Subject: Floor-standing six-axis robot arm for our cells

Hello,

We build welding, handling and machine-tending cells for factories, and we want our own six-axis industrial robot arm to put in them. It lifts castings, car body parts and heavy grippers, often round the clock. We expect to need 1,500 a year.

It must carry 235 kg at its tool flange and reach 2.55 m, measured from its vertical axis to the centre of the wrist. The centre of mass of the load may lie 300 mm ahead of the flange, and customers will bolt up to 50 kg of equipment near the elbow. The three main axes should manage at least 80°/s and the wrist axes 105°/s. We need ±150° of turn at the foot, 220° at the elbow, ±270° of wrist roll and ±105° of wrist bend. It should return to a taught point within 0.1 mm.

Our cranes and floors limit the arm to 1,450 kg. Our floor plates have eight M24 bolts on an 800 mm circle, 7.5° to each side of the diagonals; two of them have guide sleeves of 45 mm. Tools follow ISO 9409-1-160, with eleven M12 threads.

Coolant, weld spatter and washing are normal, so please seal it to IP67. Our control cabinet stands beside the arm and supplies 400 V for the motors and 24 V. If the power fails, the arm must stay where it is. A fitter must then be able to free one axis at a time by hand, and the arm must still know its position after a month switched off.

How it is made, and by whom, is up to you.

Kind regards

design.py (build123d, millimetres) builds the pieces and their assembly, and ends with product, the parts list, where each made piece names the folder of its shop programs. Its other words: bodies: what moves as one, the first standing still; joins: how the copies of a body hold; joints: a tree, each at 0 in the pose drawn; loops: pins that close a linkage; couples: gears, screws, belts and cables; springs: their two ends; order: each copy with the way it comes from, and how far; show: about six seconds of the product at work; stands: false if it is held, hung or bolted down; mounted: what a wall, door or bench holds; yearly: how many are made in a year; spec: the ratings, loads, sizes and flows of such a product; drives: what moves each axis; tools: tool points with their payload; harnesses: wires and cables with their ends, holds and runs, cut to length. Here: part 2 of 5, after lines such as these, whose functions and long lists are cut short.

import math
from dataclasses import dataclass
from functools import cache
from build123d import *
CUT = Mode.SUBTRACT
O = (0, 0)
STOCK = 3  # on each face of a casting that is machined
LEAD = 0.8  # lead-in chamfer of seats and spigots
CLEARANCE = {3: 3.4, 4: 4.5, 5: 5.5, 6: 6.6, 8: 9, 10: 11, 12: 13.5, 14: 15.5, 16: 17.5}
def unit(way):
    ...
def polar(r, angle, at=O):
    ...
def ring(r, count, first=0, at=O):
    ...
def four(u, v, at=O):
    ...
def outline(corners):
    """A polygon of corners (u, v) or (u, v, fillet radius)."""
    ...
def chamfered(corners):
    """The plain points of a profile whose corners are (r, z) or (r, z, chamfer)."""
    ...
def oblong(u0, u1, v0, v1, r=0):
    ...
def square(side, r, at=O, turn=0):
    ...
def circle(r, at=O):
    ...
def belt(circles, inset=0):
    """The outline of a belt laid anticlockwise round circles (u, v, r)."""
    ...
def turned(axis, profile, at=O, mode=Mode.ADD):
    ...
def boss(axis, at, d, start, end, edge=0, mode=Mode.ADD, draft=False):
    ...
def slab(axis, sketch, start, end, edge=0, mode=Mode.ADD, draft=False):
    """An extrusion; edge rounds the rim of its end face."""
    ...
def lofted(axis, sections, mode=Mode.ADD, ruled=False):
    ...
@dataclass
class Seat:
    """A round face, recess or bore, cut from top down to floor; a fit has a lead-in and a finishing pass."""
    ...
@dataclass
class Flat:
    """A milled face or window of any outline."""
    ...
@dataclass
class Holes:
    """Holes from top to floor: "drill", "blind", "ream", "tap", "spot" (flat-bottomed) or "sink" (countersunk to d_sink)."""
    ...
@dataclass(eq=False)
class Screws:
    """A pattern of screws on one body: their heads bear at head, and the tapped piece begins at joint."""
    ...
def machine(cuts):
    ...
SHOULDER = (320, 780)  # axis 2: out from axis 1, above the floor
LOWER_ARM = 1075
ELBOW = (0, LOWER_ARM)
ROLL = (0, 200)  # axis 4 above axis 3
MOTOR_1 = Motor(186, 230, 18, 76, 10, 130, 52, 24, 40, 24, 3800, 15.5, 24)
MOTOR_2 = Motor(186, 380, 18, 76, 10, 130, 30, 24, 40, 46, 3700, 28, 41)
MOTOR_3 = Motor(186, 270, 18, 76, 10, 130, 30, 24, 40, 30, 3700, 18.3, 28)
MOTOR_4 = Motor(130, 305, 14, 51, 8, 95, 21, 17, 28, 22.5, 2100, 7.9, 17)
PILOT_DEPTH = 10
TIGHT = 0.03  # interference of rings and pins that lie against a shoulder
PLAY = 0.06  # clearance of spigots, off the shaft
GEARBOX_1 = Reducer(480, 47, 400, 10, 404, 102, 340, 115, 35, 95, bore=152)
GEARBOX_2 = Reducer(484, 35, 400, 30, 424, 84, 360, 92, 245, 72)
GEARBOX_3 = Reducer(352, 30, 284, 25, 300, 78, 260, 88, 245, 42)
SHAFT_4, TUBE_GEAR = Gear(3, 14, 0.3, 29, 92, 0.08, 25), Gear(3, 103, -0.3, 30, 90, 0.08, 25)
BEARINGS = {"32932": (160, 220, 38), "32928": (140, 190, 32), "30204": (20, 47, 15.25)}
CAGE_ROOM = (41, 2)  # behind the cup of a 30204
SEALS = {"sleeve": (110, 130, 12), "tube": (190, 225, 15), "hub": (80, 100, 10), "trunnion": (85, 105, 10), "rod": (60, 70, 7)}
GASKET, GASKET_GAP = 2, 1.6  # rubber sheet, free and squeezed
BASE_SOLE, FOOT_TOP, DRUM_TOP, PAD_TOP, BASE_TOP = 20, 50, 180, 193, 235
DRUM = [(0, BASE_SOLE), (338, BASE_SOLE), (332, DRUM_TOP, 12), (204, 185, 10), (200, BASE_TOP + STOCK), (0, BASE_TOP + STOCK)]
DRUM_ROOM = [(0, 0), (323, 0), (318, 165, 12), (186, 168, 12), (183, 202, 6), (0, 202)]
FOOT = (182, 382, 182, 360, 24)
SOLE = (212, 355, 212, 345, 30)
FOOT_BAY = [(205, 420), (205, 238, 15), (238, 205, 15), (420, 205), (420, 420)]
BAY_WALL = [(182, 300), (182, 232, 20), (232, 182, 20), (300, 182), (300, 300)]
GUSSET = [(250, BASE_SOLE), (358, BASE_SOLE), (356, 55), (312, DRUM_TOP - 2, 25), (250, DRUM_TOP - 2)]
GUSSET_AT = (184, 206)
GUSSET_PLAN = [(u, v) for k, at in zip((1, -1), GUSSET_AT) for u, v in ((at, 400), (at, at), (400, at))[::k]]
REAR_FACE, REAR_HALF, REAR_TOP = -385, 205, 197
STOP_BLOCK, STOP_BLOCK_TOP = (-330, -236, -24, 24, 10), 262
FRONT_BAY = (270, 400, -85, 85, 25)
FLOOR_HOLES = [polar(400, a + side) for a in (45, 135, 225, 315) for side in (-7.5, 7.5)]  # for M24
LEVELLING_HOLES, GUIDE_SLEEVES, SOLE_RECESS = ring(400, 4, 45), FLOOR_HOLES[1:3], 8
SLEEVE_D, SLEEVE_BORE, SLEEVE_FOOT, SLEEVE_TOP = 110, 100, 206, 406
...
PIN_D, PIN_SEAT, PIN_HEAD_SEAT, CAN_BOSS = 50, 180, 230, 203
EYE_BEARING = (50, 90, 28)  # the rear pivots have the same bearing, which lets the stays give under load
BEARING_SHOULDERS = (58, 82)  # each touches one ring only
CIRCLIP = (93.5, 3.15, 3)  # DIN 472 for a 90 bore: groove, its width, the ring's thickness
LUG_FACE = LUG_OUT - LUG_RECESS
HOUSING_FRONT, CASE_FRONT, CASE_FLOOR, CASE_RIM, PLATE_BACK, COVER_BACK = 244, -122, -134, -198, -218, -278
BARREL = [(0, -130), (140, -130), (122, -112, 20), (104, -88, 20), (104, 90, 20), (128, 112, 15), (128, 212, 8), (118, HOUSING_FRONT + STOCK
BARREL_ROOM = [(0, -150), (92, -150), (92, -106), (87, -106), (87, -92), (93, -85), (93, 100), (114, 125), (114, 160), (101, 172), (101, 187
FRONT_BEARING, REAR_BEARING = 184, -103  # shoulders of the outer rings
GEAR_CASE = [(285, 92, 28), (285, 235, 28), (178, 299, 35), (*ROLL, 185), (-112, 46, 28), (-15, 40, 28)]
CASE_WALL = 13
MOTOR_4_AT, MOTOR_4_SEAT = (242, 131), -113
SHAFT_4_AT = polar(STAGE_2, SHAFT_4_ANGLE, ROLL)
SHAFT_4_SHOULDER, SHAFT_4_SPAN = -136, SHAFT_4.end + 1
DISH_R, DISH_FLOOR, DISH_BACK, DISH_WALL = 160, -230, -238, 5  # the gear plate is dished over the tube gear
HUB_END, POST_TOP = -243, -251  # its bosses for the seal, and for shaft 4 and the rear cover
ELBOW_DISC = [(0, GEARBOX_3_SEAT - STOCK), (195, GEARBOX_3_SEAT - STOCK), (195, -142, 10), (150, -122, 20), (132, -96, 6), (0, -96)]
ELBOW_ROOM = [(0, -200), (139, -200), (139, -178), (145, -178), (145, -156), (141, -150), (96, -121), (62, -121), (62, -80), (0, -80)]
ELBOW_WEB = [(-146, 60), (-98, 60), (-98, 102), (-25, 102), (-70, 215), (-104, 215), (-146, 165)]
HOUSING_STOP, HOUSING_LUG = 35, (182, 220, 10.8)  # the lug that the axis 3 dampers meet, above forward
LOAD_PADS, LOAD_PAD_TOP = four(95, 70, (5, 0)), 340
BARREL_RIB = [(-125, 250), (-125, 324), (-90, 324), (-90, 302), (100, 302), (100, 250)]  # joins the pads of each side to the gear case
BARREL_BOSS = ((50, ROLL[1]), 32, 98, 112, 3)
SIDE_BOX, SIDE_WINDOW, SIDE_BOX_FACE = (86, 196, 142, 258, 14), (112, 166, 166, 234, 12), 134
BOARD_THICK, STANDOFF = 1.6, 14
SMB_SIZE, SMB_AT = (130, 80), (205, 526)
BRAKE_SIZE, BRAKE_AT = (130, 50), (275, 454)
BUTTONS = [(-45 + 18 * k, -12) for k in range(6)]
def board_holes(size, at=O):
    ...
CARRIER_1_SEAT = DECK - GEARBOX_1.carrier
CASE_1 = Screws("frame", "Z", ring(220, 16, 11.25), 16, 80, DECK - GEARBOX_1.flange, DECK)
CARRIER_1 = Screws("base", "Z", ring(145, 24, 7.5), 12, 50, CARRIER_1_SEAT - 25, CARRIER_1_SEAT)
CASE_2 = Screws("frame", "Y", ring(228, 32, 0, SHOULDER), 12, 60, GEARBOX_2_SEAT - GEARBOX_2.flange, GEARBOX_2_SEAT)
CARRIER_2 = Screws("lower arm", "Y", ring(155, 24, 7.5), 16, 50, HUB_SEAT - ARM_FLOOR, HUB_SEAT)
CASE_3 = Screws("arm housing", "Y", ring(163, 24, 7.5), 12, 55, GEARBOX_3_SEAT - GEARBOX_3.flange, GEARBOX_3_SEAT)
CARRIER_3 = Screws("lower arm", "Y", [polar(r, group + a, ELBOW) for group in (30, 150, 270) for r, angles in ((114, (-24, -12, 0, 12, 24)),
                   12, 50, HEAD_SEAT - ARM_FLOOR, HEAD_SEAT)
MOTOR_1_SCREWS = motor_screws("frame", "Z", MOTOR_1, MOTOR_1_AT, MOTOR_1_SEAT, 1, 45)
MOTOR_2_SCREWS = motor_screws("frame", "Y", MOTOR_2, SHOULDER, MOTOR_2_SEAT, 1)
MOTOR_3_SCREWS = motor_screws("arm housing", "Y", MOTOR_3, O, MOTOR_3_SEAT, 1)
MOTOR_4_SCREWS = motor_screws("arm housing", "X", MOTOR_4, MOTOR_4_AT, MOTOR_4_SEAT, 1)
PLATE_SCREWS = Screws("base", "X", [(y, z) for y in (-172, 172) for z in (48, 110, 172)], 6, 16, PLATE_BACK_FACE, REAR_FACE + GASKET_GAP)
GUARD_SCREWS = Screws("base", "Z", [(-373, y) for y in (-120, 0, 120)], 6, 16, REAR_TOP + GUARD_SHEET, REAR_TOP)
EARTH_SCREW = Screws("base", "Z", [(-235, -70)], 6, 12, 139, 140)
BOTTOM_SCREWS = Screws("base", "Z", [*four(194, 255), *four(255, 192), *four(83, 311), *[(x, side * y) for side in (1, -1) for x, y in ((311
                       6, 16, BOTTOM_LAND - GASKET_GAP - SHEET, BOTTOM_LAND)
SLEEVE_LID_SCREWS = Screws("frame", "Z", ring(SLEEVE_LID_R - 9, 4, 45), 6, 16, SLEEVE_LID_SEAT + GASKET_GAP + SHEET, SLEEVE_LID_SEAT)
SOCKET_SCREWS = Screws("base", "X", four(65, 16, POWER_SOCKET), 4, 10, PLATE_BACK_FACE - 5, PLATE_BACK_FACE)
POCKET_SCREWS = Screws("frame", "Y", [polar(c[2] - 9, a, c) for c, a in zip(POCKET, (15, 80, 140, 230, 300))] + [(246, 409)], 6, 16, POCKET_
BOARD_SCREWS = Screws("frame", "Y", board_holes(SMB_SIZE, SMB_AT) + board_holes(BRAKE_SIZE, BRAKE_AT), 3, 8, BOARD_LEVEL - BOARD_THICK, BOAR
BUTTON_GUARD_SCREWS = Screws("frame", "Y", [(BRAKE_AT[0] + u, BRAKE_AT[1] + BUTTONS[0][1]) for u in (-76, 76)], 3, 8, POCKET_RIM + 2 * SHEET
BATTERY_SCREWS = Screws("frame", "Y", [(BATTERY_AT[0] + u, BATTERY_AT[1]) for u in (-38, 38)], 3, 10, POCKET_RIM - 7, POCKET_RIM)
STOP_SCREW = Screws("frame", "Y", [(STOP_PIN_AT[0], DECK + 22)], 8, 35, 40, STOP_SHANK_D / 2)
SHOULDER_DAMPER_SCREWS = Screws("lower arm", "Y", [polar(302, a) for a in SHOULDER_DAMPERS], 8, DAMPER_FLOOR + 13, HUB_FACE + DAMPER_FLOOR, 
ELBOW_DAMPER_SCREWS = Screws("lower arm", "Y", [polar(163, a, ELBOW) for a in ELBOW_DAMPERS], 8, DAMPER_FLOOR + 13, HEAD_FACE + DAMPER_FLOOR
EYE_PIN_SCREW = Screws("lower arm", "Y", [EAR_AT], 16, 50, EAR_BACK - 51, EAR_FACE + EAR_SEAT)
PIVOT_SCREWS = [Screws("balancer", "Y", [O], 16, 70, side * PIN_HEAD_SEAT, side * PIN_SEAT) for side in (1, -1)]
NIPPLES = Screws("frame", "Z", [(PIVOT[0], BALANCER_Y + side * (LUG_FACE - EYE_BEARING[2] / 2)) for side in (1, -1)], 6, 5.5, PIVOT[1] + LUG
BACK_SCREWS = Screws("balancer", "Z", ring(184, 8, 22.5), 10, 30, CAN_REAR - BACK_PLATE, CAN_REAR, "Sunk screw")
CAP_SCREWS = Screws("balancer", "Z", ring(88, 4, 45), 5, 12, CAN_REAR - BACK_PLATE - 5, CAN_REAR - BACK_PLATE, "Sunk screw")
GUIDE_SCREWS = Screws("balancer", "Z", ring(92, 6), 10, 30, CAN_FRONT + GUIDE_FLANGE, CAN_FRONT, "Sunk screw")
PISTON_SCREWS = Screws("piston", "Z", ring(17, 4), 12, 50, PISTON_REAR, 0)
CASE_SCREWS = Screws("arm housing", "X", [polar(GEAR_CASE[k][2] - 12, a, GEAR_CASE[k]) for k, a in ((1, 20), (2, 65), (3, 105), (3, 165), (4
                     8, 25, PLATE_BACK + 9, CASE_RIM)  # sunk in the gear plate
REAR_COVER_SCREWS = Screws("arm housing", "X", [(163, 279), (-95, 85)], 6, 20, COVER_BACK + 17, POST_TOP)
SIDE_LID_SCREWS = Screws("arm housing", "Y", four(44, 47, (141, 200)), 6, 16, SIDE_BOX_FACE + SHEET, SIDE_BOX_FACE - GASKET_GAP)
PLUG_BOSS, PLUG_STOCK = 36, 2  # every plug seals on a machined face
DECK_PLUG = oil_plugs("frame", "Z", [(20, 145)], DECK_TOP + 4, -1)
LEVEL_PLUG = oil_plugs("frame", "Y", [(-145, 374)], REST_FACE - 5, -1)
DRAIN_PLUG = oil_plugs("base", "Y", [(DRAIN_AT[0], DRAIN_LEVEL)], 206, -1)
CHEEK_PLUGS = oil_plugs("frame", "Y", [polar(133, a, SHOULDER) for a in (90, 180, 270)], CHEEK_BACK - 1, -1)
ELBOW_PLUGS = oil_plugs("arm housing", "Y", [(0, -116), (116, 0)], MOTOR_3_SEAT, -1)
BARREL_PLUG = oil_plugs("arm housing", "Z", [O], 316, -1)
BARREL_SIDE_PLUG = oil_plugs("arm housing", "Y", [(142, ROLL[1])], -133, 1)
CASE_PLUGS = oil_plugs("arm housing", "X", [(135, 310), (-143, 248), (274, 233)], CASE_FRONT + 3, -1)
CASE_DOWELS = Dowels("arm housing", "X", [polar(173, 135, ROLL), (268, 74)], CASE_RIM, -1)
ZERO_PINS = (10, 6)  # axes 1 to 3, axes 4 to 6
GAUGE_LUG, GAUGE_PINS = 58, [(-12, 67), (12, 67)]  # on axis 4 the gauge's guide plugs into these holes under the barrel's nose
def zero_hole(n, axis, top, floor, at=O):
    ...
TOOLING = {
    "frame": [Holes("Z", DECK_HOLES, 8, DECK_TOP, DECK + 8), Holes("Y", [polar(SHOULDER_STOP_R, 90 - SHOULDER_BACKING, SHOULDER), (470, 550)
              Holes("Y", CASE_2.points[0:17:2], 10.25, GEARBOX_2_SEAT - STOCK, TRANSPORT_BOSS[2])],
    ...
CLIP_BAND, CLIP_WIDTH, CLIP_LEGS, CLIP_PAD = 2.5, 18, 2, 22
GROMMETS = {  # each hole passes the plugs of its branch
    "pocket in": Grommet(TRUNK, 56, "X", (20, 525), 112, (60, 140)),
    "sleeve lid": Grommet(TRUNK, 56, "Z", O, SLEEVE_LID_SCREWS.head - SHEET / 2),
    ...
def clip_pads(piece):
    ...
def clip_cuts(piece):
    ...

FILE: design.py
# ---------------------------------------------------------------- Base
@cache
def base_casting():
    with BuildPart() as corner:
        slab("X", outline(GUSSET), *GUSSET_AT)
        slab("Y", outline([(u + 20 * (v < 100 and u > 300), v, *r) for u, v, *r in GUSSET]), *GUSSET_AT)
        slab("Z", outline(GUSSET_PLAN), BASE_SOLE, DRUM_TOP, mode=Mode.INTERSECT, draft=True)
        slab("Z", oblong(*FOOT), BASE_SOLE, FOOT_TOP, 6, draft=True)
        slab("Z", oblong(*SOLE), BASE_SOLE, -STOCK, draft=True)
    with BuildPart() as room:
        turned("Z", DRUM_ROOM)
        slab("Z", oblong(REAR_FACE + 22, -200, 16 - REAR_HALF, REAR_HALF - 16, 12), 0, 164)
        for turn in range(0, 360, 90):
            slab("Z", outline(BAY_WALL).rotate(Axis.Z, turn), 0, BASE_TOP, mode=CUT)
        slab("Z", oblong(FRONT_BAY[0] - 15, 400, -100, 100, 35), BASE_TOP, 60, mode=CUT)
        boss("Z", BOTTOM_SCREWS.points, CLIP_PAD, 0, 48, 5, CUT)
    with BuildPart() as base:
        turned("Z", DRUM)
        for angle in range(-135, 136, 15):  # pads for extra stops
            slab("Z", outline([(*polar(r, angle + a), 4) for r, a in ((216, -5.5), (324, -6), (324, 6), (216, 5.5))]), DRUM_TOP - 8, PAD_TOP, draft=True)
        for turn in range(0, 360, 90):
            slab("Z", outline(FOOT_BAY).rotate(Axis.Z, turn), PAD_TOP + 1, FOOT_TOP - 10, mode=CUT, draft=True)
        slab("Z", oblong(*FRONT_BAY), BASE_TOP, 75, 12, mode=CUT, draft=True)
        left = [corner.part, corner.part.mirror(Plane.YZ)]
        add(left + [foot.mirror(Plane.XZ) for foot in left])
        slab("Z", oblong(REAR_FACE - 4, -250, -REAR_HALF, REAR_HALF, 12), BASE_SOLE, REAR_TOP + STOCK, draft=True)
        slab("X", oblong(-300, 300, 0, 300), PLATE_SCREWS.joint + 1, REAR_FACE - 10, mode=CUT)
        slab("X", oblong(*CONNECTOR_PLATE), PLATE_SCREWS.joint + 1, PLATE_SCREWS.joint - STOCK)
        slab("Z", oblong(*STOP_BLOCK), DRUM_TOP - 5, STOP_BLOCK_TOP, 6, draft=True)
        boss("Y", DRAIN_PLUG.points, 34, 190, DRAIN_PLUG.head + PLUG_STOCK, 2)
        boss("Z", FLOOR_HOLES + LEVELLING_HOLES, 32, -STOCK, SOLE_RECESS, mode=CUT, draft=True)
        add(room.part, mode=CUT)
        slab("X", oblong(*REAR_WINDOW), REAR_FACE - 10, -300, mode=CUT)
        slab("Z", oblong(REAR_FACE + 24, -266, -170, 170, 12), 150, 183, 8, mode=CUT)
        boss("Z", O, SLEEVE_BORE - 2, 190, 250, mode=CUT)
        boss("Z", O, GEARBOX_1.carrier_d - 2 * STOCK, CARRIER_1_SEAT + STOCK, 250, mode=CUT)
        boss("Z", EARTH_SCREW.points, CLIP_PAD, 170, EARTH_SCREW.head)
        clip_pads("base")
    return base.part


def bottom_plate_outline(grow=0):
    near, far = FOOT_BAY[0]
    with BuildSketch() as plate:
        Circle(BOTTOM_PLATE_R + grow)
        add(oblong(REAR_FACE + 3 - grow, 0, -near - grow, near + grow))
        for turn in range(0, 360, 90):
            add(oblong(near + grow, far, near + grow, far, SOLE[4]).rotate(Axis.Z, turn), mode=CUT)
        fillet([v for v in plate.vertices() if math.hypot(v.X, v.Y) > BOTTOM_PLATE_R + grow - 1], 12)
    return plate.face()


def plug_faces(plugs):
    """The machined top of each plug's boss."""
    return [Seat(plugs.axis, p, PLUG_BOSS + 1, plugs.head + math.copysign(PLUG_STOCK, plugs.head - plugs.joint), plugs.head) for p in plugs.points]


CONNECTOR_LAND = Flat("X", oblong(*CONNECTOR_PLATE), PLATE_SCREWS.joint - STOCK, PLATE_SCREWS.joint)
BASE_CUTS = [
    *[Flat("Z", square(148, 12, p), -STOCK, 0) for p in four(283, 279)],
    Flat("Z", bottom_plate_outline(5), BASE_SOLE, BOTTOM_LAND),
    *[Seat("Z", p, 45, 0, 15, fit=True) for p in GUIDE_SLEEVES],
    Seat("Z", O, 2 * 158, CARRIER_1.head - STOCK, CARRIER_1.head, inner=2 * 132),
    Seat("Z", O, 410, BASE_TOP + STOCK, BASE_TOP),
    Seat("Z", O, GEARBOX_1.carrier_d, BASE_TOP, CARRIER_1_SEAT, fit=True),
    Seat("Z", O, SLEEVE_D + 2 * PLAY, CARRIER_1_SEAT, SLEEVE_FOOT, fit=True),
    Flat("Z", oblong(REAR_FACE - 15, GUARD_FRONT + 4, -220, 220, 11), REAR_TOP + STOCK, REAR_TOP),
    CONNECTOR_LAND, *plug_faces(DRAIN_PLUG),
    Holes("Z", FLOOR_HOLES, 48, FOOT_TOP, FOOT_TOP - 2, "spot"), Holes("Z", FLOOR_HOLES, 30, FOOT_TOP - 2, SOLE_RECESS - 1, "spot"), Holes("Z", LEVELLING_HOLES, 16, FOOT_TOP, SOLE_RECESS - 5, "tap"),
    CARRIER_1.through(), PLATE_SCREWS.tapped(), GUARD_SCREWS.tapped(), BOTTOM_SCREWS.tapped(), *clip_cuts("base"),
    Holes("Z", EARTH_SCREW.points, CLIP_PAD + 2, EARTH_SCREW.head, EARTH_SCREW.joint, "spot"), EARTH_SCREW.tapped(),
    DRAIN_PLUG.tapped(), Holes("Y", DRAIN_PLUG.points, OIL_WAY, DRAIN_PLUG.head - 20, DRAIN_AT[1] + 3, "blind"), Holes("Z", [DRAIN_AT], OIL_WAY, CARRIER_1_SEAT, DRAIN_LEVEL - 4, "blind"),
    zero_hole(1, "Z", STOP_BLOCK_TOP, STOP_BLOCK_TOP - 20),
]


def machined(casting, cuts):
    with BuildPart() as piece:
        add(casting)
        machine(cuts)
    return piece.part


def lathe_piece(profile, cuts=(), gear=None):
    """A piece turned about z, with its teeth, flats and holes."""
    if gear:
        profile = list(dict.fromkeys((min(r, gear.rim), *rest) for r, *rest in profile))
    with BuildPart() as piece:
        with BuildSketch(Plane.XZ):
            add(outline(profile))
        revolve(axis=Axis.Z)
        machine(cuts)
        if gear:
            slab("Z", teeth(gear), gear.start, gear.end)
    return piece.part


def plate_piece(axis, sketch, start, end, cuts):
    with BuildPart() as piece:
        slab(axis, sketch, start, end)
        machine(cuts)
    return piece.part


def gasket(sketch, screws, window=None):
    """Rubber sheet at its free thickness, lying on the tapped face."""
    face = Face(sketch.outer_wire(), [window.outer_wire()]) if window else sketch
    return screws.axis, face, *sorted((screws.joint, screws.joint + math.copysign(GASKET, screws.head - screws.joint))), [screws.through()]


def make_base():
    return machined(base_casting(), BASE_CUTS)


SLEEVE = chamfered([(SLEEVE_BORE / 2, 0, 1.5), (SLEEVE_D / 2, 0, LEAD), (SLEEVE_D / 2, SLEEVE_TOP - SLEEVE_FOOT, 1.5), (SLEEVE_BORE / 2, SLEEVE_TOP - SLEEVE_FOOT, 1.5)])


def make_cable_sleeve():
    return lathe_piece(SLEEVE)


CONNECTOR_PLATE_CUTS = [
    Flat("X", oblong(-56, 56, -17.5, 17.5, 2).translate(POWER_SOCKET), PLATE_BACK_FACE, REAR_FACE),
    Holes("X", [SIGNAL_SOCKET], 20.2, PLATE_BACK_FACE, REAR_FACE), PLATE_SCREWS.through(), SOCKET_SCREWS.tapped(),
]


def make_connector_plate():
    return plate_piece("X", oblong(*CONNECTOR_PLATE), PLATE_BACK_FACE, REAR_FACE, CONNECTOR_PLATE_CUTS)


CONNECTOR_GASKET = gasket(oblong(*CONNECTOR_PLATE), PLATE_SCREWS, oblong(*REAR_WINDOW))


def make_connector_gasket():
    return plate_piece(*CONNECTOR_GASKET)


BOTTOM_PLATE = ("Z", bottom_plate_outline(), BOTTOM_SCREWS.head, BOTTOM_SCREWS.head + SHEET, [BOTTOM_SCREWS.through()])
BOTTOM_GASKET = gasket(bottom_plate_outline(), BOTTOM_SCREWS, bottom_plate_outline(-23))


def make_bottom_plate():
    return plate_piece(*BOTTOM_PLATE)


def make_bottom_gasket():
    return plate_piece(*BOTTOM_GASKET)


GUARD_TOP = [(GUARD_REAR, GUARD_HALF), (GUARD_REAR, -GUARD_HALF), *[(x, -y) for x, y in GUARD_CORNER], (GUARD_FRONT, -170), (GUARD_FRONT, 170), *GUARD_CORNER[::-1]]
REAR_SKIRT = 148  # shorter than the others to pass under the ram
GUARD_FOLDS = [(GUARD_TOP[k], GUARD_TOP[(k + 1) % 8], GUARD_SKIRT if k else REAR_SKIRT) for k in (1, 7, 0, 2, 6)]
GUARD_RADIUS, GUARD_RELIEF = 2.5, 1
GUARD_ARCH = (-150, 150, 0, 140, 25)  # the floor cables come in here


def make_rear_guard():
    t, r = GUARD_SHEET, GUARD_RADIUS
    with BuildPart() as guard:
        slab("Z", outline(GUARD_TOP), REAR_TOP, REAR_TOP + t)
        for a, b, depth in GUARD_FOLDS:
            skirt = outline([(0, 0), (r, 0, r), (r, -depth), (r + t, -depth), (r + t, t, r + t), (0, t)])
            back = (Vector(*a) - Vector(*b)).normalized()
            plane = Plane(Vector(*b, REAR_TOP) + back * GUARD_RELIEF, unit("+Z").cross(back), back)
            extrude(plane * skirt, math.dist(a, b) - 2 * GUARD_RELIEF, dir=back)
        slab("X", oblong(*GUARD_ARCH), GUARD_REAR - 10, GUARD_REAR, mode=CUT)
        machine([GUARD_SCREWS.through()])
    return guard.part


# ---------------------------------------------------------------- Frame
def stop_lug(inner, outer, angle, draft=0):
    """A lug on +x whose sides lie flat on dampers that stand that angle away."""
    half = [r * math.tan(math.radians(angle)) - DAMPER_HALF / math.cos(math.radians(angle)) + draft for r in (inner, outer)]
    return outline([(inner, -half[0], 5), (outer, -half[1], 5), (outer, half[1], 5), (inner, half[0], 5)])


def stays():
    with BuildPart() as rib:
        slab("X", outline(STAY_RIB), -400, -250)
        slab("Y", outline(STAY_RIB_SIDE), -350, 50, mode=Mode.INTERSECT)
    with BuildPart() as yoke:
        slab("Z", outline(APRON), APRON_FOOT, DECK_TOP)
        lofted("Z", [(z, oblong(*sizes, 8)) for z, *sizes in FAR_STAY], ruled=True)
        fillet(yoke.faces().filter_by(Plane.XY).sort_by(Axis.Z)[1].inner_wires()[0].edges(), STAY_FILLET)
        lofted("Z", [(z, oblong(*sizes, 20)) for z, *sizes in NEAR_STAY])
        add(rib.part)
        slab("Y", outline(STAY_BACK), -500, 200, mode=CUT)
    return yoke.part


@cache
def frame_casting():
    yoke = stays()
    with BuildPart() as frame:
        turned("Z", [(0, DECK - STOCK), (DECK_R, DECK - STOCK), (DECK_R, 362), (DECK_R - 4, DECK_TOP, 10), (0, DECK_TOP)])
        slab("Z", square(MOTOR_1.side + 10, 22, MOTOR_1_AT, 45), 360, MOTOR_1_SEAT + STOCK)
        slab("Y", oblong(*REST_PAD), 150, REST_FACE)  # it lies on this while the cheek is cut
        for end, edge in ((8, 0), (CHEEK_FACE + 2, 6)):
            slab("Y", outline(COLUMN), 0, end, edge, draft=True)
        slab("Y", belt(POCKET, -2.5), -2, POCKET_SCREWS.joint + STOCK, draft=True)
        slab("Z", oblong(*SHELF), 380, DECK_TOP - 2, 6)
        boss("Z", O, 2 * SLEEVE_LID_R, DECK_TOP - 5, SLEEVE_LID_SEAT + STOCK)
        add(yoke)
        for side in (1, -1):
            boss("Y", PIVOT, 2 * LUG_R, BALANCER_Y + side * LUG_IN, BALANCER_Y + side * LUG_OUT, 8)
        boss("Z", NIPPLES.points, 18, NIPPLES.head - 10, NIPPLES.head)
        for at, top in STAY_BOSSES:
            boss("Y", at, 26, top + 30, top, 3)
        slab("Y", belt(POCKET, POCKET_WALL), POCKET_RIM + 10, POCKET_FLOOR, 8, mode=CUT)
        turned("Y", CHEEK, SHOULDER)
        for a, b in MOTOR_2_LANDS:
            turned("Y", [(a, CHEEK_BACK - 1), (b, CHEEK_BACK - 1), (b, MOTOR_2_SEAT + STOCK), (a, MOTOR_2_SEAT + STOCK)], SHOULDER)
        for angle in CHEEK_PADS:
            slab("Y", oblong(*CHEEK_PAD).rotate(Axis.Z, angle).translate(SHOULDER), 10, 35, 2, draft=True)
        for at, d, top in CHEEK_BOSSES:
            boss("Y", at, d, top - 30, top, 1.5, draft=True)
        for end, edge in ((CHEEK_FACE + 1, 0), (12, 6)):
            slab("Y", belt(TRANSPORT_LUG), 0, end, edge, draft=True)
        for angle, side in zip(FRAME_STOPS, (1, -1)):
            ramp = outline([(u, side * v, *r) for u, v, *r in STOP_RAMP])
            for sketch, end in ((stop_lug(*FRAME_STOP, 1.7), -112), (ramp, CHEEK_FACE + 1)):
                slab("Y", sketch.rotate(Axis.Z, 90 - angle).translate(SHOULDER), 0, end, 2.5, draft=True)
        turned("Z", chamfered([(0, DECK - STOCK), (42.5, DECK - STOCK), (42.5, DECK + STOP_SHANK + 15, 5), (0, DECK + STOP_SHANK + 15)]), STOP_PIN_AT)
        boss("Z", DECK_PLUG.points, 40, DECK_TOP - 5, DECK_PLUG.head + 2, 3)
        turned("Y", CHEEK_ROOM, SHOULDER, CUT)
        boss("Y", MOTOR_2_SCREWS.points, 24, 48, 30, draft=True)  # keep the screw holes out of the oil
        boss("Z", O, GEARBOX_1.spigot_d - 2 * STOCK, 330, DECK + GEARBOX_1.spigot + 2, mode=CUT)
        turned("Z", chamfered([(0, 330), (GEAR_ROOM_R, 330), (GEAR_ROOM_R, GEAR_ROOM_TOP, 3), (0, GEAR_ROOM_TOP)]), mode=CUT)
        boss("Z", DECK_HOLES, 20, DECK - STOCK, DECK + 8, mode=CUT)
        boss("Z", O, SLEEVE_D + 6, 330, SLEEVE_LID_SEAT + STOCK, mode=CUT)
        turned("Z", [(0, PINION_ROOM_FLOOR), (PINION_ROOM_R, PINION_ROOM_FLOOR), (PINION_ROOM_R, 396), (62, 404), (62, 450), (0, 450)], MOTOR_1_AT, CUT)
        slab("Z", Face(Wire.make_circle(PINION_ROOM_R)).translate(MOTOR_1_AT) & Face(Wire.make_circle(GEARBOX_1.spigot_d / 2 - STOCK)), DECK, PINION_ROOM_FLOOR, mode=CUT)
        boss("Y", PIVOT, BEARING_SHOULDERS[1], -470, 90, mode=CUT)
        for side in (1, -1):
            boss("Y", PIVOT, 102, BALANCER_Y + side * (LUG_OUT + 5), BALANCER_Y + side * (LUG_FACE + STOCK), mode=CUT)
        for grommet in GROMMETS.values():
            if grommet.wall:
                boss(grommet.axis, grommet.centre, grommet.hole, *grommet.wall, mode=CUT)
        clip_pads("frame")
    return frame.part


SLEEVE_LID_LAND = Seat("Z", O, 2 * SLEEVE_LID_R + 2, SLEEVE_LID_SEAT, SLEEVE_LID_SEAT + 2 * STOCK)
FRAME_CUTS = [
    Seat("Z", O, 2 * LAND_R, DECK - STOCK, DECK),
    Seat("Z", O, GEARBOX_1.spigot_d, DECK, DECK + GEARBOX_1.spigot + 1, fit=True),
    Seat("Z", STOP_PIN_AT, 92, DECK - STOCK, DECK),
    Seat("Z", STOP_PIN_AT, STOP_SHANK_D, DECK, DECK + STOP_SHANK + 2, fit=True),
    Flat("Z", square(MOTOR_1.side + 14, 22, MOTOR_1_AT, 45), MOTOR_1_SEAT + STOCK, MOTOR_1_SEAT),
    Seat("Z", MOTOR_1_AT, MOTOR_1.pilot, MOTOR_1_SEAT, MOTOR_1_SEAT - PILOT_DEPTH - 1, fit=True),
    Seat("Z", O, SEALS["sleeve"][1], GEAR_ROOM_TOP, GEAR_ROOM_TOP + SEALS["sleeve"][2], fit=True), SLEEVE_LID_SCREWS.tapped(),
    Seat("Y", SHOULDER, 2 * LAND_R, GEARBOX_2_SEAT - STOCK, GEARBOX_2_SEAT),
    Seat("Y", SHOULDER, GEARBOX_2.spigot_d, GEARBOX_2_SEAT, GEARBOX_2_SEAT + 11, fit=True),
    *[Seat("Y", SHOULDER, 2 * b + 2, MOTOR_2_SEAT + STOCK, MOTOR_2_SEAT, inner=2 * a - 2) for a, b in MOTOR_2_LANDS],
    Seat("Y", SHOULDER, MOTOR_2.pilot, MOTOR_2_SEAT, MOTOR_2_SEAT - PILOT_DEPTH - 1, fit=True),
    Flat("Y", belt(POCKET, -2), POCKET_SCREWS.joint + STOCK, POCKET_SCREWS.joint),
    *[cut for side in (1, -1) for cut in (
        Seat("Y", PIVOT, 96, BALANCER_Y + side * (LUG_FACE + STOCK), BALANCER_Y + side * LUG_FACE),
        Seat("Y", PIVOT, EYE_BEARING[1] - TIGHT, BALANCER_Y + side * LUG_FACE, BALANCER_Y + side * (LUG_FACE - EYE_BEARING[2]), fit=True))],
    NIPPLES.tapped(), Holes("Z", NIPPLES.points, 4, NIPPLES.head, PIVOT[1] + EYE_BEARING[1] / 2 - 1),
    LEVEL_PLUG.counterbored(REST_FACE), LEVEL_PLUG.tapped(), Holes("Y", LEVEL_PLUG.points, OIL_WAY, LEVEL_PLUG.head, 145),
    Holes("Y", TRANSPORT_BOSS[:1], 12, TRANSPORT_BOSS[2], TRANSPORT_BOSS[2] - 24, "tap"),
    zero_hole(1, "Z", DECK_TOP, APRON_FOOT), zero_hole(2, "Y", CHEEK_FACE, 13, SHOULDER), *[Holes("Y", [at], 10, top, top + 16, "tap") for at, top in STAY_BOSSES],
    CASE_1.tapped(), CASE_2.tapped(), MOTOR_1_SCREWS.tapped(), MOTOR_2_SCREWS.tapped(), POCKET_SCREWS.tapped(),
    STOP_SCREW.counterbored(50), Holes("Y", STOP_SCREW.points, CLEARANCE[8], STOP_SCREW.head, 15),
    DECK_PLUG.counterbored(DECK_PLUG.head + 2), DECK_PLUG.tapped(GEAR_ROOM_TOP - 3), CHEEK_PLUGS.counterbored(CHEEK_BACK), CHEEK_PLUGS.tapped(32), *clip_cuts("frame"),
]


def make_frame():
    return machined(frame_casting(), [*FRAME_CUTS, SLEEVE_LID_LAND, *TOOLING["frame"]])


SLEEVE_LID = ("Z", circle(SLEEVE_LID_R), SLEEVE_LID_SCREWS.head - SHEET, SLEEVE_LID_SCREWS.head,
              [SLEEVE_LID_SCREWS.through(), Holes("Z", [O], GROMMETS["sleeve lid"].hole, SLEEVE_LID_SCREWS.head, SLEEVE_LID_SEAT)])
SLEEVE_GASKET = gasket(circle(SLEEVE_LID_R), SLEEVE_LID_SCREWS, circle(SLEEVE_D / 2 + 4))


def make_sleeve_lid():
    return plate_piece(*SLEEVE_LID)


def make_sleeve_gasket():
    return plate_piece(*SLEEVE_GASKET)


STOP_PIN = chamfered([(0, -STOP_PIN_FREE), (STOP_PIN_D / 2, -STOP_PIN_FREE, 2), (STOP_PIN_D / 2, 0), ((STOP_SHANK_D - PLAY) / 2, 0), ((STOP_SHANK_D - PLAY) / 2, STOP_SHANK, 1), (0, STOP_SHANK)])
STOP_PIN_CUTS = [Holes("Y", [(0, STOP_SCREW.points[0][1] - DECK)], 8, STOP_SHANK_D / 2, 2, "tap")]


def make_stop_pin():
    return lathe_piece(STOP_PIN, STOP_PIN_CUTS)


STANDOFF_D = 4.2
BUTTON_HOLES = [(BRAKE_AT[0] + u, BRAKE_AT[1] + v) for u, v in BUTTONS]
POCKET_COVER_CUTS = [
    POCKET_SCREWS.through(), Holes("Y", BOARD_SCREWS.points, STANDOFF_D, POCKET_RIM + SHEET, POCKET_RIM),
    Holes("Y", BUTTON_HOLES, 12, POCKET_RIM + SHEET, POCKET_RIM), BUTTON_GUARD_SCREWS.tapped(), BATTERY_SCREWS.tapped(),
]


def make_pocket_cover():
    return plate_piece("Y", belt(POCKET), POCKET_RIM, POCKET_RIM + SHEET, POCKET_COVER_CUTS)


POCKET_GASKET = gasket(belt(POCKET, 0.5), POCKET_SCREWS, belt(POCKET, POCKET_WALL))

def make_pocket_gasket():
    return plate_piece(*POCKET_GASKET)


def bare_board(size):
    return plate_piece("Z", oblong(-size[0] / 2, size[0] / 2, -size[1] / 2, size[1] / 2), 0, BOARD_THICK, [Holes("Z", board_holes(size), 3.2, BOARD_THICK, 0)])


def make_measurement_board():
    return bare_board(SMB_SIZE)


def make_brake_board():
    return bare_board(BRAKE_SIZE)


BUTTON_GUARD = [(*p, 13) for p in BUTTON_GUARD_SCREWS.points]
BUTTON_GUARD_CUTS = [BUTTON_GUARD_SCREWS.through(), Holes("Y", BUTTON_HOLES, 14, BUTTON_GUARD_SCREWS.head, BUTTON_GUARD_SCREWS.joint)]


def make_button_guard():
    return plate_piece("Y", belt(BUTTON_GUARD), BUTTON_GUARD_SCREWS.head - SHEET, BUTTON_GUARD_SCREWS.head, BUTTON_GUARD_CUTS)


BUTTON_MEMBRANE = gasket(belt(BUTTON_GUARD, 0.5), BUTTON_GUARD_SCREWS)


def make_button_membrane():
    return plate_piece(*BUTTON_MEMBRANE)


# ---------------------------------------------------------------- Lower arm
def arm_section(x0, x1, y0, y1, wall=0):
    x0, x1, y0, y1 = x0 + wall, x1 - wall, y0 + wall, y1 - wall
    across, deep = ARM_BEVEL[0] - 0.7 * wall, ARM_BEVEL[1] - 0.4 * wall
    inner, outer = (abs(y - ARM_PARTING) * ARM_DRAFT for y in (y1, y0 + deep))
    rear, front = ([(x + side * inner, y1, 20 - wall), (x, ARM_PARTING), (x + side * outer, y0 + deep, 16), (x + side * across, y0, 30)] for x, side in ((x0, 1), (x1, -1)))
    return outline(rear + front[::-1])


DAMPERS = [(screws, at, angle + turn) for screws, angles, turn in ((SHOULDER_DAMPER_SCREWS, SHOULDER_DAMPERS, 180), (ELBOW_DAMPER_SCREWS, ELBOW_DAMPERS, 0))
           for at, angle in zip(screws.points, angles)]


def damper_beds(pattern):
    """Shallow recesses that keep the dampers from turning on their screws."""
    bed = oblong(-DAMPER_TOE - 1, DAMPER_BLOCK[1] + 1, -DAMPER_HALF - 1, DAMPER_HALF + 1, 4)
    for screws, at, angle in DAMPERS:
        if screws is pattern:
            slab("Y", bed.rotate(Axis.Z, angle).translate(at), screws.joint + DAMPER_SQUEEZE, screws.head, mode=CUT)


@cache
def lower_arm_casting():
    with BuildPart() as room:
        lofted("Z", [(z - 2 * (k == 0) + 2 * (z == LOWER_ARM), arm_section(x0 + trim, x1 - trim, y0, y1, ARM_WALL))
                     for k, (z, x0, x1, y0, y1) in enumerate(ARM_ROWS) for trim in [12 * (z in (0, LOWER_ARM))]])
        turned("Y", HEAD_WALL, ELBOW, CUT)
        slab("X", outline(HEAD_BLOCK), -300, 300, mode=CUT)
    with BuildPart() as stop:
        slab("Y", outline(STOP_BRACKET), *STOP_BRACKET_FACES, 3)
        slab("Y", outline(DAMPER_PAD).rotate(Axis.Z, 90 - SHOULDER_BACKING), -147, HUB_FACE + 4)
        damper_beds(SHOULDER_DAMPER_SCREWS)
        slab("Y", stop_lug(*SHOULDER_LUG).rotate(Axis.Z, 90 - SHOULDER_BACKING), -147, BACKING_TOP + STOCK)
    with BuildPart() as arm:
        lofted("Z", [(z, arm_section(*sizes)) for z, *sizes in ARM_ROWS])
        turned("Y", [(0, HUB_FACE + STOCK), (HUB_R, HUB_FACE + STOCK), (HUB_R + 2, -215), (HUB_R, -300), (0, -300)])
        turned("Y", [(0, -250), (HEAD_R + 1.5, -250), (HEAD_R - 1, -366), (0, -366)], ELBOW)
        for bosses, d, depth, edge in ((OUTER_BOSSES, 30, 40, 4), (INNER_BOSSES, 36, -40, 4), (SMALL_BOSSES, 16, 20, 2)):
            for points, top in bosses:
                boss("Y", points, d, top + depth, top, edge, draft=True)
        for sizes in SIDE_BOSSES:
            boss("X", *sizes)
        slab("Y", oblong(*INNER_PAD), -160, -136, 2, draft=True)
        add(room.part, mode=CUT)
        turned("Y", [(0, -140), (HUB_BORE_R, -140), (HUB_BORE_R, -320), (HUB_BORE_R - 8, -320), (HUB_BORE_R - 8, -360), (0, -360)], mode=CUT)
        boss("Y", O, 2 * HUB_R - 8, HUB_FACE + STOCK, CARRIER_2.head - 2)
        slab("Y", circle(EYE_BAY / 2 + EYE_BAY_WALL, EAR_AT) & circle(HUB_R - 4), -150, -220)
        slab("Y", oblong(*HUB_PAD).rotate(Axis.Z, 144), -138, -162)
        slab("Y", belt(HEAD_MOUTH, -2), -420, HEAD_FLOOR, mode=CUT, draft=True)
        slab("Y", oblong(60, 78, 888, 977, 7), -280, -400, draft=True)  # rib
        slab("X", outline(HUB_SLOPE), -300, 300, mode=CUT)
        slab("X", outline(HEAD_SLOPE), -300, 300, mode=CUT)
        turned("Y", CRESCENT, ELBOW, CUT)
        slab("Z", oblong(*HEAD_WINDOW), 740, 900, mode=CUT)
        add(stop.part)
        damper_beds(ELBOW_DAMPER_SCREWS)
        for angle in ELBOW_BACKING:
            slab("Y", stop_lug(*ELBOW_LUG).rotate(Axis.Z, angle).translate(ELBOW), HEAD_FACE, ELBOW_BACKING_TOP, 3)
        boss("Y", ELBOW, 36, HEAD_FLOOR, HEAD_FLOOR - 7, 3, draft=True)
        slab("Y", belt([(*EAR_AT, EAR_R), (*polar(186, 220), 9), (*polar(186, 162), 9)]) - circle(HUB_BORE_R + 4), EAR_BACK, EAR_FACE + 2)
        boss("Y", EAR_AT, EYE_BAY, EAR_FACE + 2, -260, mode=CUT)
        boss("Y", EAR_AT, EAR_BOSS_D, EAR_FACE + 2, EAR_FACE - STOCK)
        for sizes, *faces in SYNC_LUGS:
            slab("Y", oblong(*sizes), *faces)
        slab("Y", oblong(*ARM_WINDOW), -140, -200, mode=CUT)
        for at, box, seat, sunk in ((O, GEARBOX_2, HUB_SEAT, 130), (ELBOW, GEARBOX_3, HEAD_SEAT, 70)):
            r = box.carrier_d / 2 - STOCK
            turned("Y", [(0, seat + 20), (r + 0.5, seat + 20), (r, seat + STOCK), (sunk, seat + STOCK), (sunk - 1, seat - 12, 8), (0, seat - 12)], at, CUT)
        clip_pads("lower arm")
    return arm.part


LOWER_ARM_CUTS = [
    Seat("Y", O, 2 * HUB_R + 6, HUB_FACE + STOCK, HUB_FACE),
    Seat("Y", O, GEARBOX_2.carrier_d, HUB_FACE, HUB_SEAT, fit=True),
    Seat("Y", ELBOW, 2 * HEAD_R + 6, HEAD_FACE + STOCK, HEAD_FACE),
    Seat("Y", ELBOW, GEARBOX_3.carrier_d, HEAD_FACE, HEAD_SEAT, fit=True),
    *[Holes("Y", screws.points, 12, screws.joint + DAMPER_SQUEEZE, screws.joint, "spot") for screws in (SHOULDER_DAMPER_SCREWS, ELBOW_DAMPER_SCREWS)],
    Seat("Y", BACKING_AT, 112, BACKING_TOP + STOCK, BACKING_TOP),
    Seat("Y", EAR_AT, EAR_BOSS_D + 4, EAR_FACE - STOCK, EAR_FACE),
    Seat("Y", EAR_AT, PIN_D, EAR_FACE, EYE_PIN_SCREW.joint, fit=True),
    CARRIER_2.counterbored(CARRIER_2.head - 2), CARRIER_2.through(), CARRIER_3.counterbored(HEAD_FLOOR), CARRIER_3.through(),
    SHOULDER_DAMPER_SCREWS.tapped(), ELBOW_DAMPER_SCREWS.tapped(), EYE_PIN_SCREW.tapped(EAR_BACK + 4),
    zero_hole(2, "Y", BACKING_TOP, BACKING_TOP - 12), zero_hole(3, "Y", ELBOW_BACKING_TOP, ELBOW_BACKING_TOP - 12, ELBOW),
    *[Holes("Y", points, 10, top, top + 14, "tap") for points, top in OUTER_BOSSES],
    *[Holes("Y", points, 12, top, top - 26, "tap") for points, top in INNER_BOSSES], *clip_cuts("lower arm"),
]


def make_lower_arm():
    return machined(lower_arm_casting(), LOWER_ARM_CUTS + TOOLING["lower arm"])


def make_damper():
    """A solid block with a foot for its screw, which is on z."""
    with BuildPart() as damper:
        slab("Z", oblong(*DAMPER_BLOCK, -DAMPER_HALF, DAMPER_HALF, 5), 0, DAMPER_H, 3, draft=True)
        slab("Z", oblong(-DAMPER_TOE, DAMPER_BLOCK[0] + 12, 0.5 - DAMPER_HALF, DAMPER_HALF - 0.5, 6), 0, DAMPER_FLOOR, 1, draft=True)
        boss("Z", O, 10, 0, DAMPER_FLOOR, mode=CUT, draft=True)
    return damper.part


def head_window(grow):
    x0, x1, y0, y1, r = HEAD_WINDOW
    return oblong(x0 - grow, x1 + grow, y0 - grow, y1 + grow, r + grow)


def crescent_band(start, end):
    """The profile of a ring about the elbow that lies between those depths under the crescent's floor."""
    (r0, y0), (r1, y1, _) = CRESCENT[1:3]
    return [(r0 + share * (r1 - r0) + depth, y0 + share * (y1 - y0)) for share, depth in ((0, start), (0, end), (1.25, end), (1.25, start))]


def make_window_guard():
    """Lines the window on whose rim the harness of axis 3 slides"""
    x0, x1, y0, y1, _ = HEAD_WINDOW
    with BuildPart() as outside:
        slab("Z", oblong(x0 - WINDOW_LIP, x1 + WINDOW_LIP, y0 + WINDOW_LIP, y1 + WINDOW_LIP + 2, 16), 800, 900, draft=True)
        turned("Y", crescent_band(0, 60), ELBOW, CUT)
        slab("Z", head_window(1.3), 870, 770, draft=True)
    with BuildPart() as guard:
        turned("Y", crescent_band(*WINDOW_GUARD), ELBOW)
        slab("Z", head_window(-4), 880, 770, mode=CUT, draft=True)
        fillet([edge for face in guard.faces().filter_by(GeomType.CONE) for wire in face.inner_wires() for edge in wire.edges()], 5)
        add(outside.part, mode=Mode.INTERSECT)
    return guard.part


# ---------------------------------------------------------------- Balancer
@cache
def balancer_housing_casting():
    inside = CAN_R - CAN_WALL
    with BuildPart() as can:
        turned("Z", [(0, CAN_REAR), (CAN_R + 5, CAN_REAR), (CAN_R + 5, -100, 5), (CAN_R, -94, 5), (CAN_R, 338, 16), (128, 342, 5), (122, CAN_FRONT + STOCK), (0, CAN_FRONT + STOCK)])
        slab("Z", belt(CAN_FLANGE), CAN_REAR - STOCK, -118, 8)
        for side in (1, -1):
            slab("Y", Face(Wire.make_circle(57)), side * 150, side * (CAN_BOSS + STOCK), draft=True)
            slab("Y", oblong(40, 72, -15, 15, 8), side * 150, side * (CAN_BOSS - 3), 3, draft=True)
            slab("Y", belt([(CAN_R + 8, 105, 18), (CAN_R - 10, 135, 6), (CAN_R - 10, 75, 6)]), 0, side * 7, draft=True)  # lifting eye
        turned("Y", [(0, -10), (9.8, -10), (9.3, 0), (9.8, 10), (0, 10)], (CAN_R + 10, 105), CUT)
        boss("Z", O, 2 * inside, CAN_REAR - 10, SPRING_SEAT, 4, mode=CUT)
        for k, (outside, _, _) in list(enumerate(SPRINGS.values()))[1:]:
            boss("Z", O, outside + 4, 300, SPRING_SEAT + k * SPRING_STEP, 1.5, mode=CUT)
        boss("Z", O, GUIDE_PILOT - 2 * STOCK, 300, 370, mode=CUT)
    return can.part


BALANCER_HOUSING_CUTS = [
    Seat("Z", O, 414, CAN_REAR - STOCK, CAN_REAR),
    Seat("Z", O, 254, CAN_FRONT + STOCK, CAN_FRONT),
    Seat("Z", O, GUIDE_PILOT, CAN_FRONT, SPRING_SEAT + 3 * SPRING_STEP - 1, fit=True),
    *[cut for side, screw in zip((1, -1), PIVOT_SCREWS) for cut in (
        Seat("Y", O, 118, side * (CAN_BOSS + STOCK), side * CAN_BOSS), Seat("Y", O, PIN_D, side * CAN_BOSS, side * PIN_SEAT, fit=True), screw.tapped(side * 154))],
    BACK_SCREWS.tapped(), GUIDE_SCREWS.tapped(),
]


def make_balancer_housing():
    return machined(balancer_housing_casting(), BALANCER_HOUSING_CUTS)


JACK_HOLES = Holes("Z", ring(82, 4), 10, CAN_REAR - BACK_PLATE, CAN_REAR + 3, "tap")  # under the cap: screws in them push the piston forward, so that the pins go in and out unloaded
BACK_PLATE_CUTS = [Holes("Z", [O], 130, CAN_REAR - BACK_PLATE, CAN_REAR), BACK_SCREWS.through(), CAP_SCREWS.tapped(CAN_REAR + 2), JACK_HOLES]


def make_balancer_back_plate():
    return plate_piece("Z", belt(CAN_FLANGE, 2), CAN_REAR - BACK_PLATE, CAN_REAR, BACK_PLATE_CUTS)


def own(pattern, top, floor, at=O):
    """The holes for a pattern of screws or dowels, in a piece that is drawn about its own z."""
    holes = pattern.through() if isinstance(pattern, Screws) else pattern.holes()
    return Holes("Z", [(u - at[0], v - at[1]) for u, v in holes.points], holes.d, top, floor, holes.kind, holes.d_sink)


CAP = [(0, 14), (45, 14), (64, 0), (100, 0), (100, 4), (99, 5), (74, 5), (48, 20), (0, 20)]
CAP_CUTS = [own(CAP_SCREWS, 5, 0)]


def make_balancer_cap():
    return lathe_piece(CAP, CAP_CUTS)


BUSH_SEAT = (BUSH[1] - TIGHT) / 2
GUIDE = chamfered([(BUSH_SEAT, -GUIDE_LENGTH, LEAD), (44, -GUIDE_LENGTH, 2), (48, -45), ((GUIDE_PILOT - PLAY) / 2, -30), ((GUIDE_PILOT - PLAY) / 2, 0), (107, 0), (107, GUIDE_FLANGE, 2),
                   (SEALS["rod"][1] / 2, GUIDE_FLANGE, LEAD), (SEALS["rod"][1] / 2, WIPER_AT - CAN_FRONT), (BUSH_SEAT, WIPER_AT - CAN_FRONT, 0.5),
                   (BUSH_SEAT, BUSHES_AT[1] - CAN_FRONT), (31, BUSHES_AT[1] - CAN_FRONT), (31, BUSH[2] - GUIDE_LENGTH), (BUSH_SEAT, BUSH[2] - GUIDE_LENGTH)])
GUIDE_CUTS = [own(GUIDE_SCREWS, GUIDE_FLANGE, 0)]


def make_rod_guide():
    return lathe_piece(GUIDE, GUIDE_CUTS)


PISTON_STEPS = [(outside / 2 - wire - 1.5, PISTON_SEAT + (k + up) * SPRING_STEP) for k, (outside, wire, _) in enumerate(SPRINGS.values()) for up in (0, 1)]
PISTON_FRONT = PISTON_STEPS[-1][1]
PISTON = chamfered([(0, PISTON_REAR), (90, PISTON_REAR), (152, PISTON_RIM), (152, PISTON_SEAT, 1), *PISTON_STEPS, (ROD_D / 2, PISTON_FRONT, LEAD), (ROD_D / 2, 0), (0, 0)])
PISTON_CUTS = [PISTON_SCREWS.through()]


def make_piston():
    return lathe_piece(PISTON, PISTON_CUTS)


ROD = chamfered([(0, 0), ((ROD_D - PLAY) / 2, 0, 1), ((ROD_D - PLAY) / 2, ROD_LENGTH, 1), (12, ROD_LENGTH), (12, ROD_LENGTH + ROD_THREAD, 2), (0, ROD_LENGTH + ROD_THREAD)])
ROD_CUTS = [PISTON_SCREWS.tapped()]


def make_piston_rod():
    return lathe_piece(ROD, ROD_CUTS)


CIRCLIP_GROOVE = Seat("Z", O, CIRCLIP[0], EYE_BEARING[2] / 2 + CIRCLIP[1], EYE_BEARING[2] / 2)
EYE_CUTS = [
    Flat("X", square(EYE_THICK + 12, 11), -EYE_NECK - STOCK, -EYE_NECK),
    Seat("Z", O, EYE_BEARING[1] - TIGHT, EYE_THICK / 2, -EYE_BEARING[2] / 2, fit=True), Seat("Z", O, BEARING_SHOULDERS[1], -EYE_BEARING[2] / 2, -EYE_THICK / 2),
    Holes("X", [O], 25, -EYE_NECK, 4 - EYE_NECK, "spot"), Holes("X", [O], 24, -EYE_NECK, ROD_THREAD + 4 - EYE_NECK, "tap"),
]


def rod_eye_casting():
    with BuildSketch() as sketch:
        Circle(EYE_R)
        Rectangle(EYE_NECK + STOCK, NECK_WIDTH, align=(Align.MAX, Align.CENTER))
        fillet([v for v in sketch.vertices() if -EYE_R < v.X < 0], 12)
    with BuildPart() as eye:
        for face in (EYE_THICK / 2, -EYE_THICK / 2):
            slab("Z", sketch.face(), 0, face, draft=True)
            slab("Z", Face(Wire.make_circle(EYE_BEARING[1] / 2 - 7)), face, 0, mode=CUT, draft=True)
    return eye.part


def make_rod_eye():
    return machined(rod_eye_casting(), [*EYE_CUTS, CIRCLIP_GROOVE])


PIN_R, RING_SHOULDER = (PIN_D - 0.03) / 2, BEARING_SHOULDERS[0] / 2


def hollow_pin(length, head):
    """Profile and puller thread of a pin that slides through its bearing; its screw's head lies inside it."""
    collar, end = length + 4.5, length + 10.5
    profile = [(8.75, 0), (PIN_R, 0, 1), (PIN_R, length), (RING_SHOULDER, length), (RING_SHOULDER, collar), (43, collar), (43, end, 1), (12.5, end, 1), (12.5, head), (8.75, head)]
    return chamfered(profile), [Holes("Z", [O], 27, end, end - 12, "tap")]


EYE_PIN_FOOT = EYE_PIN_SCREW.joint - 1  # clear of the floor of its seat, so that the screw clamps inner ring and spacer to the ear
EYE_SPACER_LENGTH = EAR_FACE - BALANCER_Y - EYE_BEARING[2] / 2
PIVOT_PIN, PIVOT_PIN_CUTS = hollow_pin(LUG_FACE - PIN_SEAT + 0.5, PIN_HEAD_SEAT - PIN_SEAT)
EYE_PIN, EYE_PIN_CUTS = hollow_pin(EYE_PIN_FOOT - BALANCER_Y + EYE_BEARING[2] / 2, EYE_PIN_FOOT - EYE_PIN_SCREW.head)
EYE_SPACER = chamfered([(PIN_D / 2 + 0.1, 0, 0.5), (40, 0, 0.5), (40, EYE_SPACER_LENGTH - 2.5, 0.5), (RING_SHOULDER, EYE_SPACER_LENGTH - 2.5),
                        (RING_SHOULDER, EYE_SPACER_LENGTH), (PIN_D / 2 + 0.1, EYE_SPACER_LENGTH, 0.5)])


def make_pivot_pin():
    return lathe_piece(PIVOT_PIN, PIVOT_PIN_CUTS)


def make_eye_pin():
    return lathe_piece(EYE_PIN, EYE_PIN_CUTS)


def make_eye_spacer():
    return lathe_piece(EYE_SPACER)


def make_tube(bore, outside, length):
    with BuildPart() as tube:
        with BuildSketch():
            Circle(outside / 2)
            Circle(bore / 2, mode=CUT)
        extrude(amount=length)
    return tube.part


def coil(name):
    outside, wire, _ = SPRINGS[name]
    return make_tube(outside - 2 * wire, outside, SPRING_FITTED)


def make_outer_spring():
    return coil("Outer spring")


def make_second_spring():
    return coil("Second spring")


def make_third_spring():
    return coil("Third spring")


def make_inner_spring():
    return coil("Inner spring")


# ---------------------------------------------------------------- Arm housing
@cache
def arm_housing_casting():
    with BuildPart() as housing:
        turned("X", BARREL, ROLL)
        slab("X", belt(GEAR_CASE), CASE_RIM - STOCK, CASE_FRONT, 18)
        slab("X", square(MOTOR_4.side + 4, 16, MOTOR_4_AT), CASE_FLOOR + 1, MOTOR_4_SEAT + STOCK)
        turned("Y", ELBOW_DISC)
        slab("X", outline(ELBOW_WEB), -125, 140)
        slab("Y", square(MOTOR_3.side + 2, 18), -135, MOTOR_3_SEAT + STOCK)
        boss("Y", ELBOW_PLUGS.points, 40, -135, MOTOR_3_SEAT + 2)
        for side in (1, -1):  # pads for a hose bracket
            slab("Y", belt([(side * 58, -118, 17), (side * 112, -118, 13)]), -145, MOTOR_3_SEAT, 3)
        slab("Y", stop_lug(*HOUSING_LUG).rotate(Axis.Z, HOUSING_STOP), -150, -258, 4)
        slab("Y", oblong(180, 222, -30, 30, 8).rotate(Axis.Z, HOUSING_STOP), -144, -222, 4)
        for x, y in LOAD_PADS:
            slab("Z", square(42, 8, (x, y)), 250, LOAD_PAD_TOP, 3)
        for _, y in LOAD_PADS[::2]:
            slab("Y", outline(BARREL_RIB), y - 8, y + 8)
        boss("Y", *BARREL_BOSS)
        boss("Z", O, PLUG_BOSS, 290, BARREL_PLUG.head + PLUG_STOCK)
        boss("Y", BARREL_SIDE_PLUG.points, PLUG_BOSS, -110, BARREL_SIDE_PLUG.head - PLUG_STOCK)
        boss("X", CASE_PLUGS.points, PLUG_BOSS, CASE_FLOOR, CASE_PLUGS.head + PLUG_STOCK, 2)
        slab("Y", outline([(175, 80), (205, GAUGE_LUG, 10), (HOUSING_FRONT, GAUGE_LUG, 3), (HOUSING_FRONT, 84), (175, 84)]), -20, 20)
        slab("Y", oblong(*SIDE_BOX), 60, SIDE_LID_SCREWS.joint + STOCK)
        slab("X", outline([(-45, 312), (-112, 300, 5), (-118, 235)]), 196, 232, 3)  # seat for the calibration level
        slab("X", belt(GEAR_CASE, CASE_WALL), CASE_RIM - 10, CASE_FLOOR, 7, mode=CUT)
        boss("X", CASE_SCREWS.points + CASE_DOWELS.points, 22, CASE_FLOOR + 2, CASE_RIM - STOCK)
        boss("X", SHAFT_4_AT, 68, CASE_FLOOR, MOTOR_4_SEAT + STOCK, 4)
        turned("X", BARREL_ROOM, ROLL, CUT)
        turned("Y", ELBOW_ROOM, mode=CUT)
        boss("X", MOTOR_4_AT, MOTOR_4.pilot - 2 * STOCK, CASE_FLOOR, MOTOR_4_SEAT + STOCK, mode=CUT)
        slab("Y", oblong(*SIDE_WINDOW), 80, 150, mode=CUT)
        clip_pads("arm housing")
    return housing.part


SMALL_BEARING = BEARINGS["30204"]
SHAFT_4_FRONT = SHAFT_4_SHOULDER + SMALL_BEARING[2]
TUBE_SEAL_STOP = HOUSING_FRONT - SEALS["tube"][2]
TUBE_SEATS = [Seat("X", ROLL, BEARINGS["32928"][1] - TIGHT, CASE_FLOOR, REAR_BEARING, fit=True), Seat("X", ROLL, BEARINGS["32932"][1] - TIGHT, TUBE_SEAL_STOP, FRONT_BEARING, fit=True)]
ARM_HOUSING_CUTS = [
    Flat("X", belt(GEAR_CASE, -2), CASE_RIM - STOCK, CASE_RIM),
    Seat("X", SHAFT_4_AT, SMALL_BEARING[1] - TIGHT, CASE_FLOOR, SHAFT_4_FRONT, fit=True), Seat("X", SHAFT_4_AT, CAGE_ROOM[0], SHAFT_4_FRONT, SHAFT_4_FRONT + CAGE_ROOM[1] + 1),
    Seat("X", ROLL, 246, HOUSING_FRONT + STOCK, HOUSING_FRONT), Seat("X", ROLL, SEALS["tube"][1], HOUSING_FRONT, TUBE_SEAL_STOP, fit=True), *TUBE_SEATS,
    Flat("X", square(MOTOR_4.side + 8, 16, MOTOR_4_AT), MOTOR_4_SEAT + STOCK, MOTOR_4_SEAT), Seat("X", MOTOR_4_AT, MOTOR_4.pilot, MOTOR_4_SEAT, CASE_FLOOR - 1, fit=True),
    Seat("Y", O, GEARBOX_3.flange_d + 4, GEARBOX_3_SEAT - STOCK, GEARBOX_3_SEAT),
    Seat("Y", O, GEARBOX_3.spigot_d, GEARBOX_3_SEAT, GEARBOX_3_SEAT + 13, fit=True),
    Flat("Y", square(MOTOR_3.side + 4, 18), MOTOR_3_SEAT + STOCK, MOTOR_3_SEAT),
    Seat("Y", O, MOTOR_3.pilot, MOTOR_3_SEAT, MOTOR_3_SEAT - PILOT_DEPTH - 1, fit=True),
    Flat("Y", square(122, 14, (141, 200)), SIDE_LID_SCREWS.joint + STOCK, SIDE_LID_SCREWS.joint),
    CASE_DOWELS.seats(), zero_hole(3, "Y", GEARBOX_3_SEAT - STOCK, -134), Holes("X", GAUGE_PINS, ZERO_PINS[1], HOUSING_FRONT, HOUSING_FRONT - 12, "ream"),
    CASE_SCREWS.tapped(), MOTOR_4_SCREWS.tapped(MOTOR_4_SEAT - 13), CASE_3.tapped(), MOTOR_3_SCREWS.tapped(), SIDE_LID_SCREWS.tapped(),
    Holes("Z", LOAD_PADS, 12, LOAD_PAD_TOP, LOAD_PAD_TOP - 20, "tap"),
    ELBOW_PLUGS.counterbored(MOTOR_3_SEAT + 2), ELBOW_PLUGS.tapped(), Holes("Y", ELBOW_PLUGS.points, 12, MOTOR_3_SEAT, -142),
    *plug_faces(BARREL_PLUG), *plug_faces(BARREL_SIDE_PLUG), *plug_faces(CASE_PLUGS),
    BARREL_PLUG.tapped(288), BARREL_SIDE_PLUG.tapped(-110), CASE_PLUGS.tapped(CASE_FLOOR - 5), *clip_cuts("arm housing"),
]


def make_arm_housing():
    return machined(arm_housing_casting(), ARM_HOUSING_CUTS + TOOLING["arm housing"])


SHAFT_4_BACK = SHAFT_4_SHOULDER - SHAFT_4_SPAN - SMALL_BEARING[2]
HUB_SEAL_STOP, COVER_LAND = DISH_FLOOR - SEALS["hub"][2], 16


@cache
def gear_plate_casting():
    """Shuts the oil of axis 4 off from the cables under the rear cover"""
    with BuildPart() as plate:
        slab("X", belt(GEAR_CASE), CASE_RIM + STOCK, PLATE_BACK - STOCK, draft=True)
        slab("X", belt(GEAR_CASE, COVER_LAND), PLATE_BACK - STOCK, PLATE_BACK, mode=CUT, draft=True)
        boss("X", ROLL, 2 * (DISH_R + DISH_WALL), PLATE_BACK, DISH_BACK, 7, draft=True)
        boss("X", ROLL, SEALS["hub"][1] + 16, DISH_BACK, HUB_END, 3, draft=True)
        boss("X", SHAFT_4_AT, 72, PLATE_BACK, POST_TOP - 1, 6, draft=True)
        boss("X", REAR_COVER_SCREWS.points, 18, PLATE_BACK, POST_TOP - STOCK, draft=True)
        boss("X", ROLL, 2 * DISH_R, CASE_RIM + STOCK, DISH_FLOOR, 2, CUT, draft=True)
        boss("X", SHAFT_4_AT, 2 * SHAFT_4.tip + 5, CASE_RIM + STOCK, DISH_FLOOR, mode=CUT, draft=True)
        boss("X", ROLL, SEALS["hub"][0] + 6, DISH_FLOOR, HUB_END, mode=CUT, draft=True)
    return plate.part
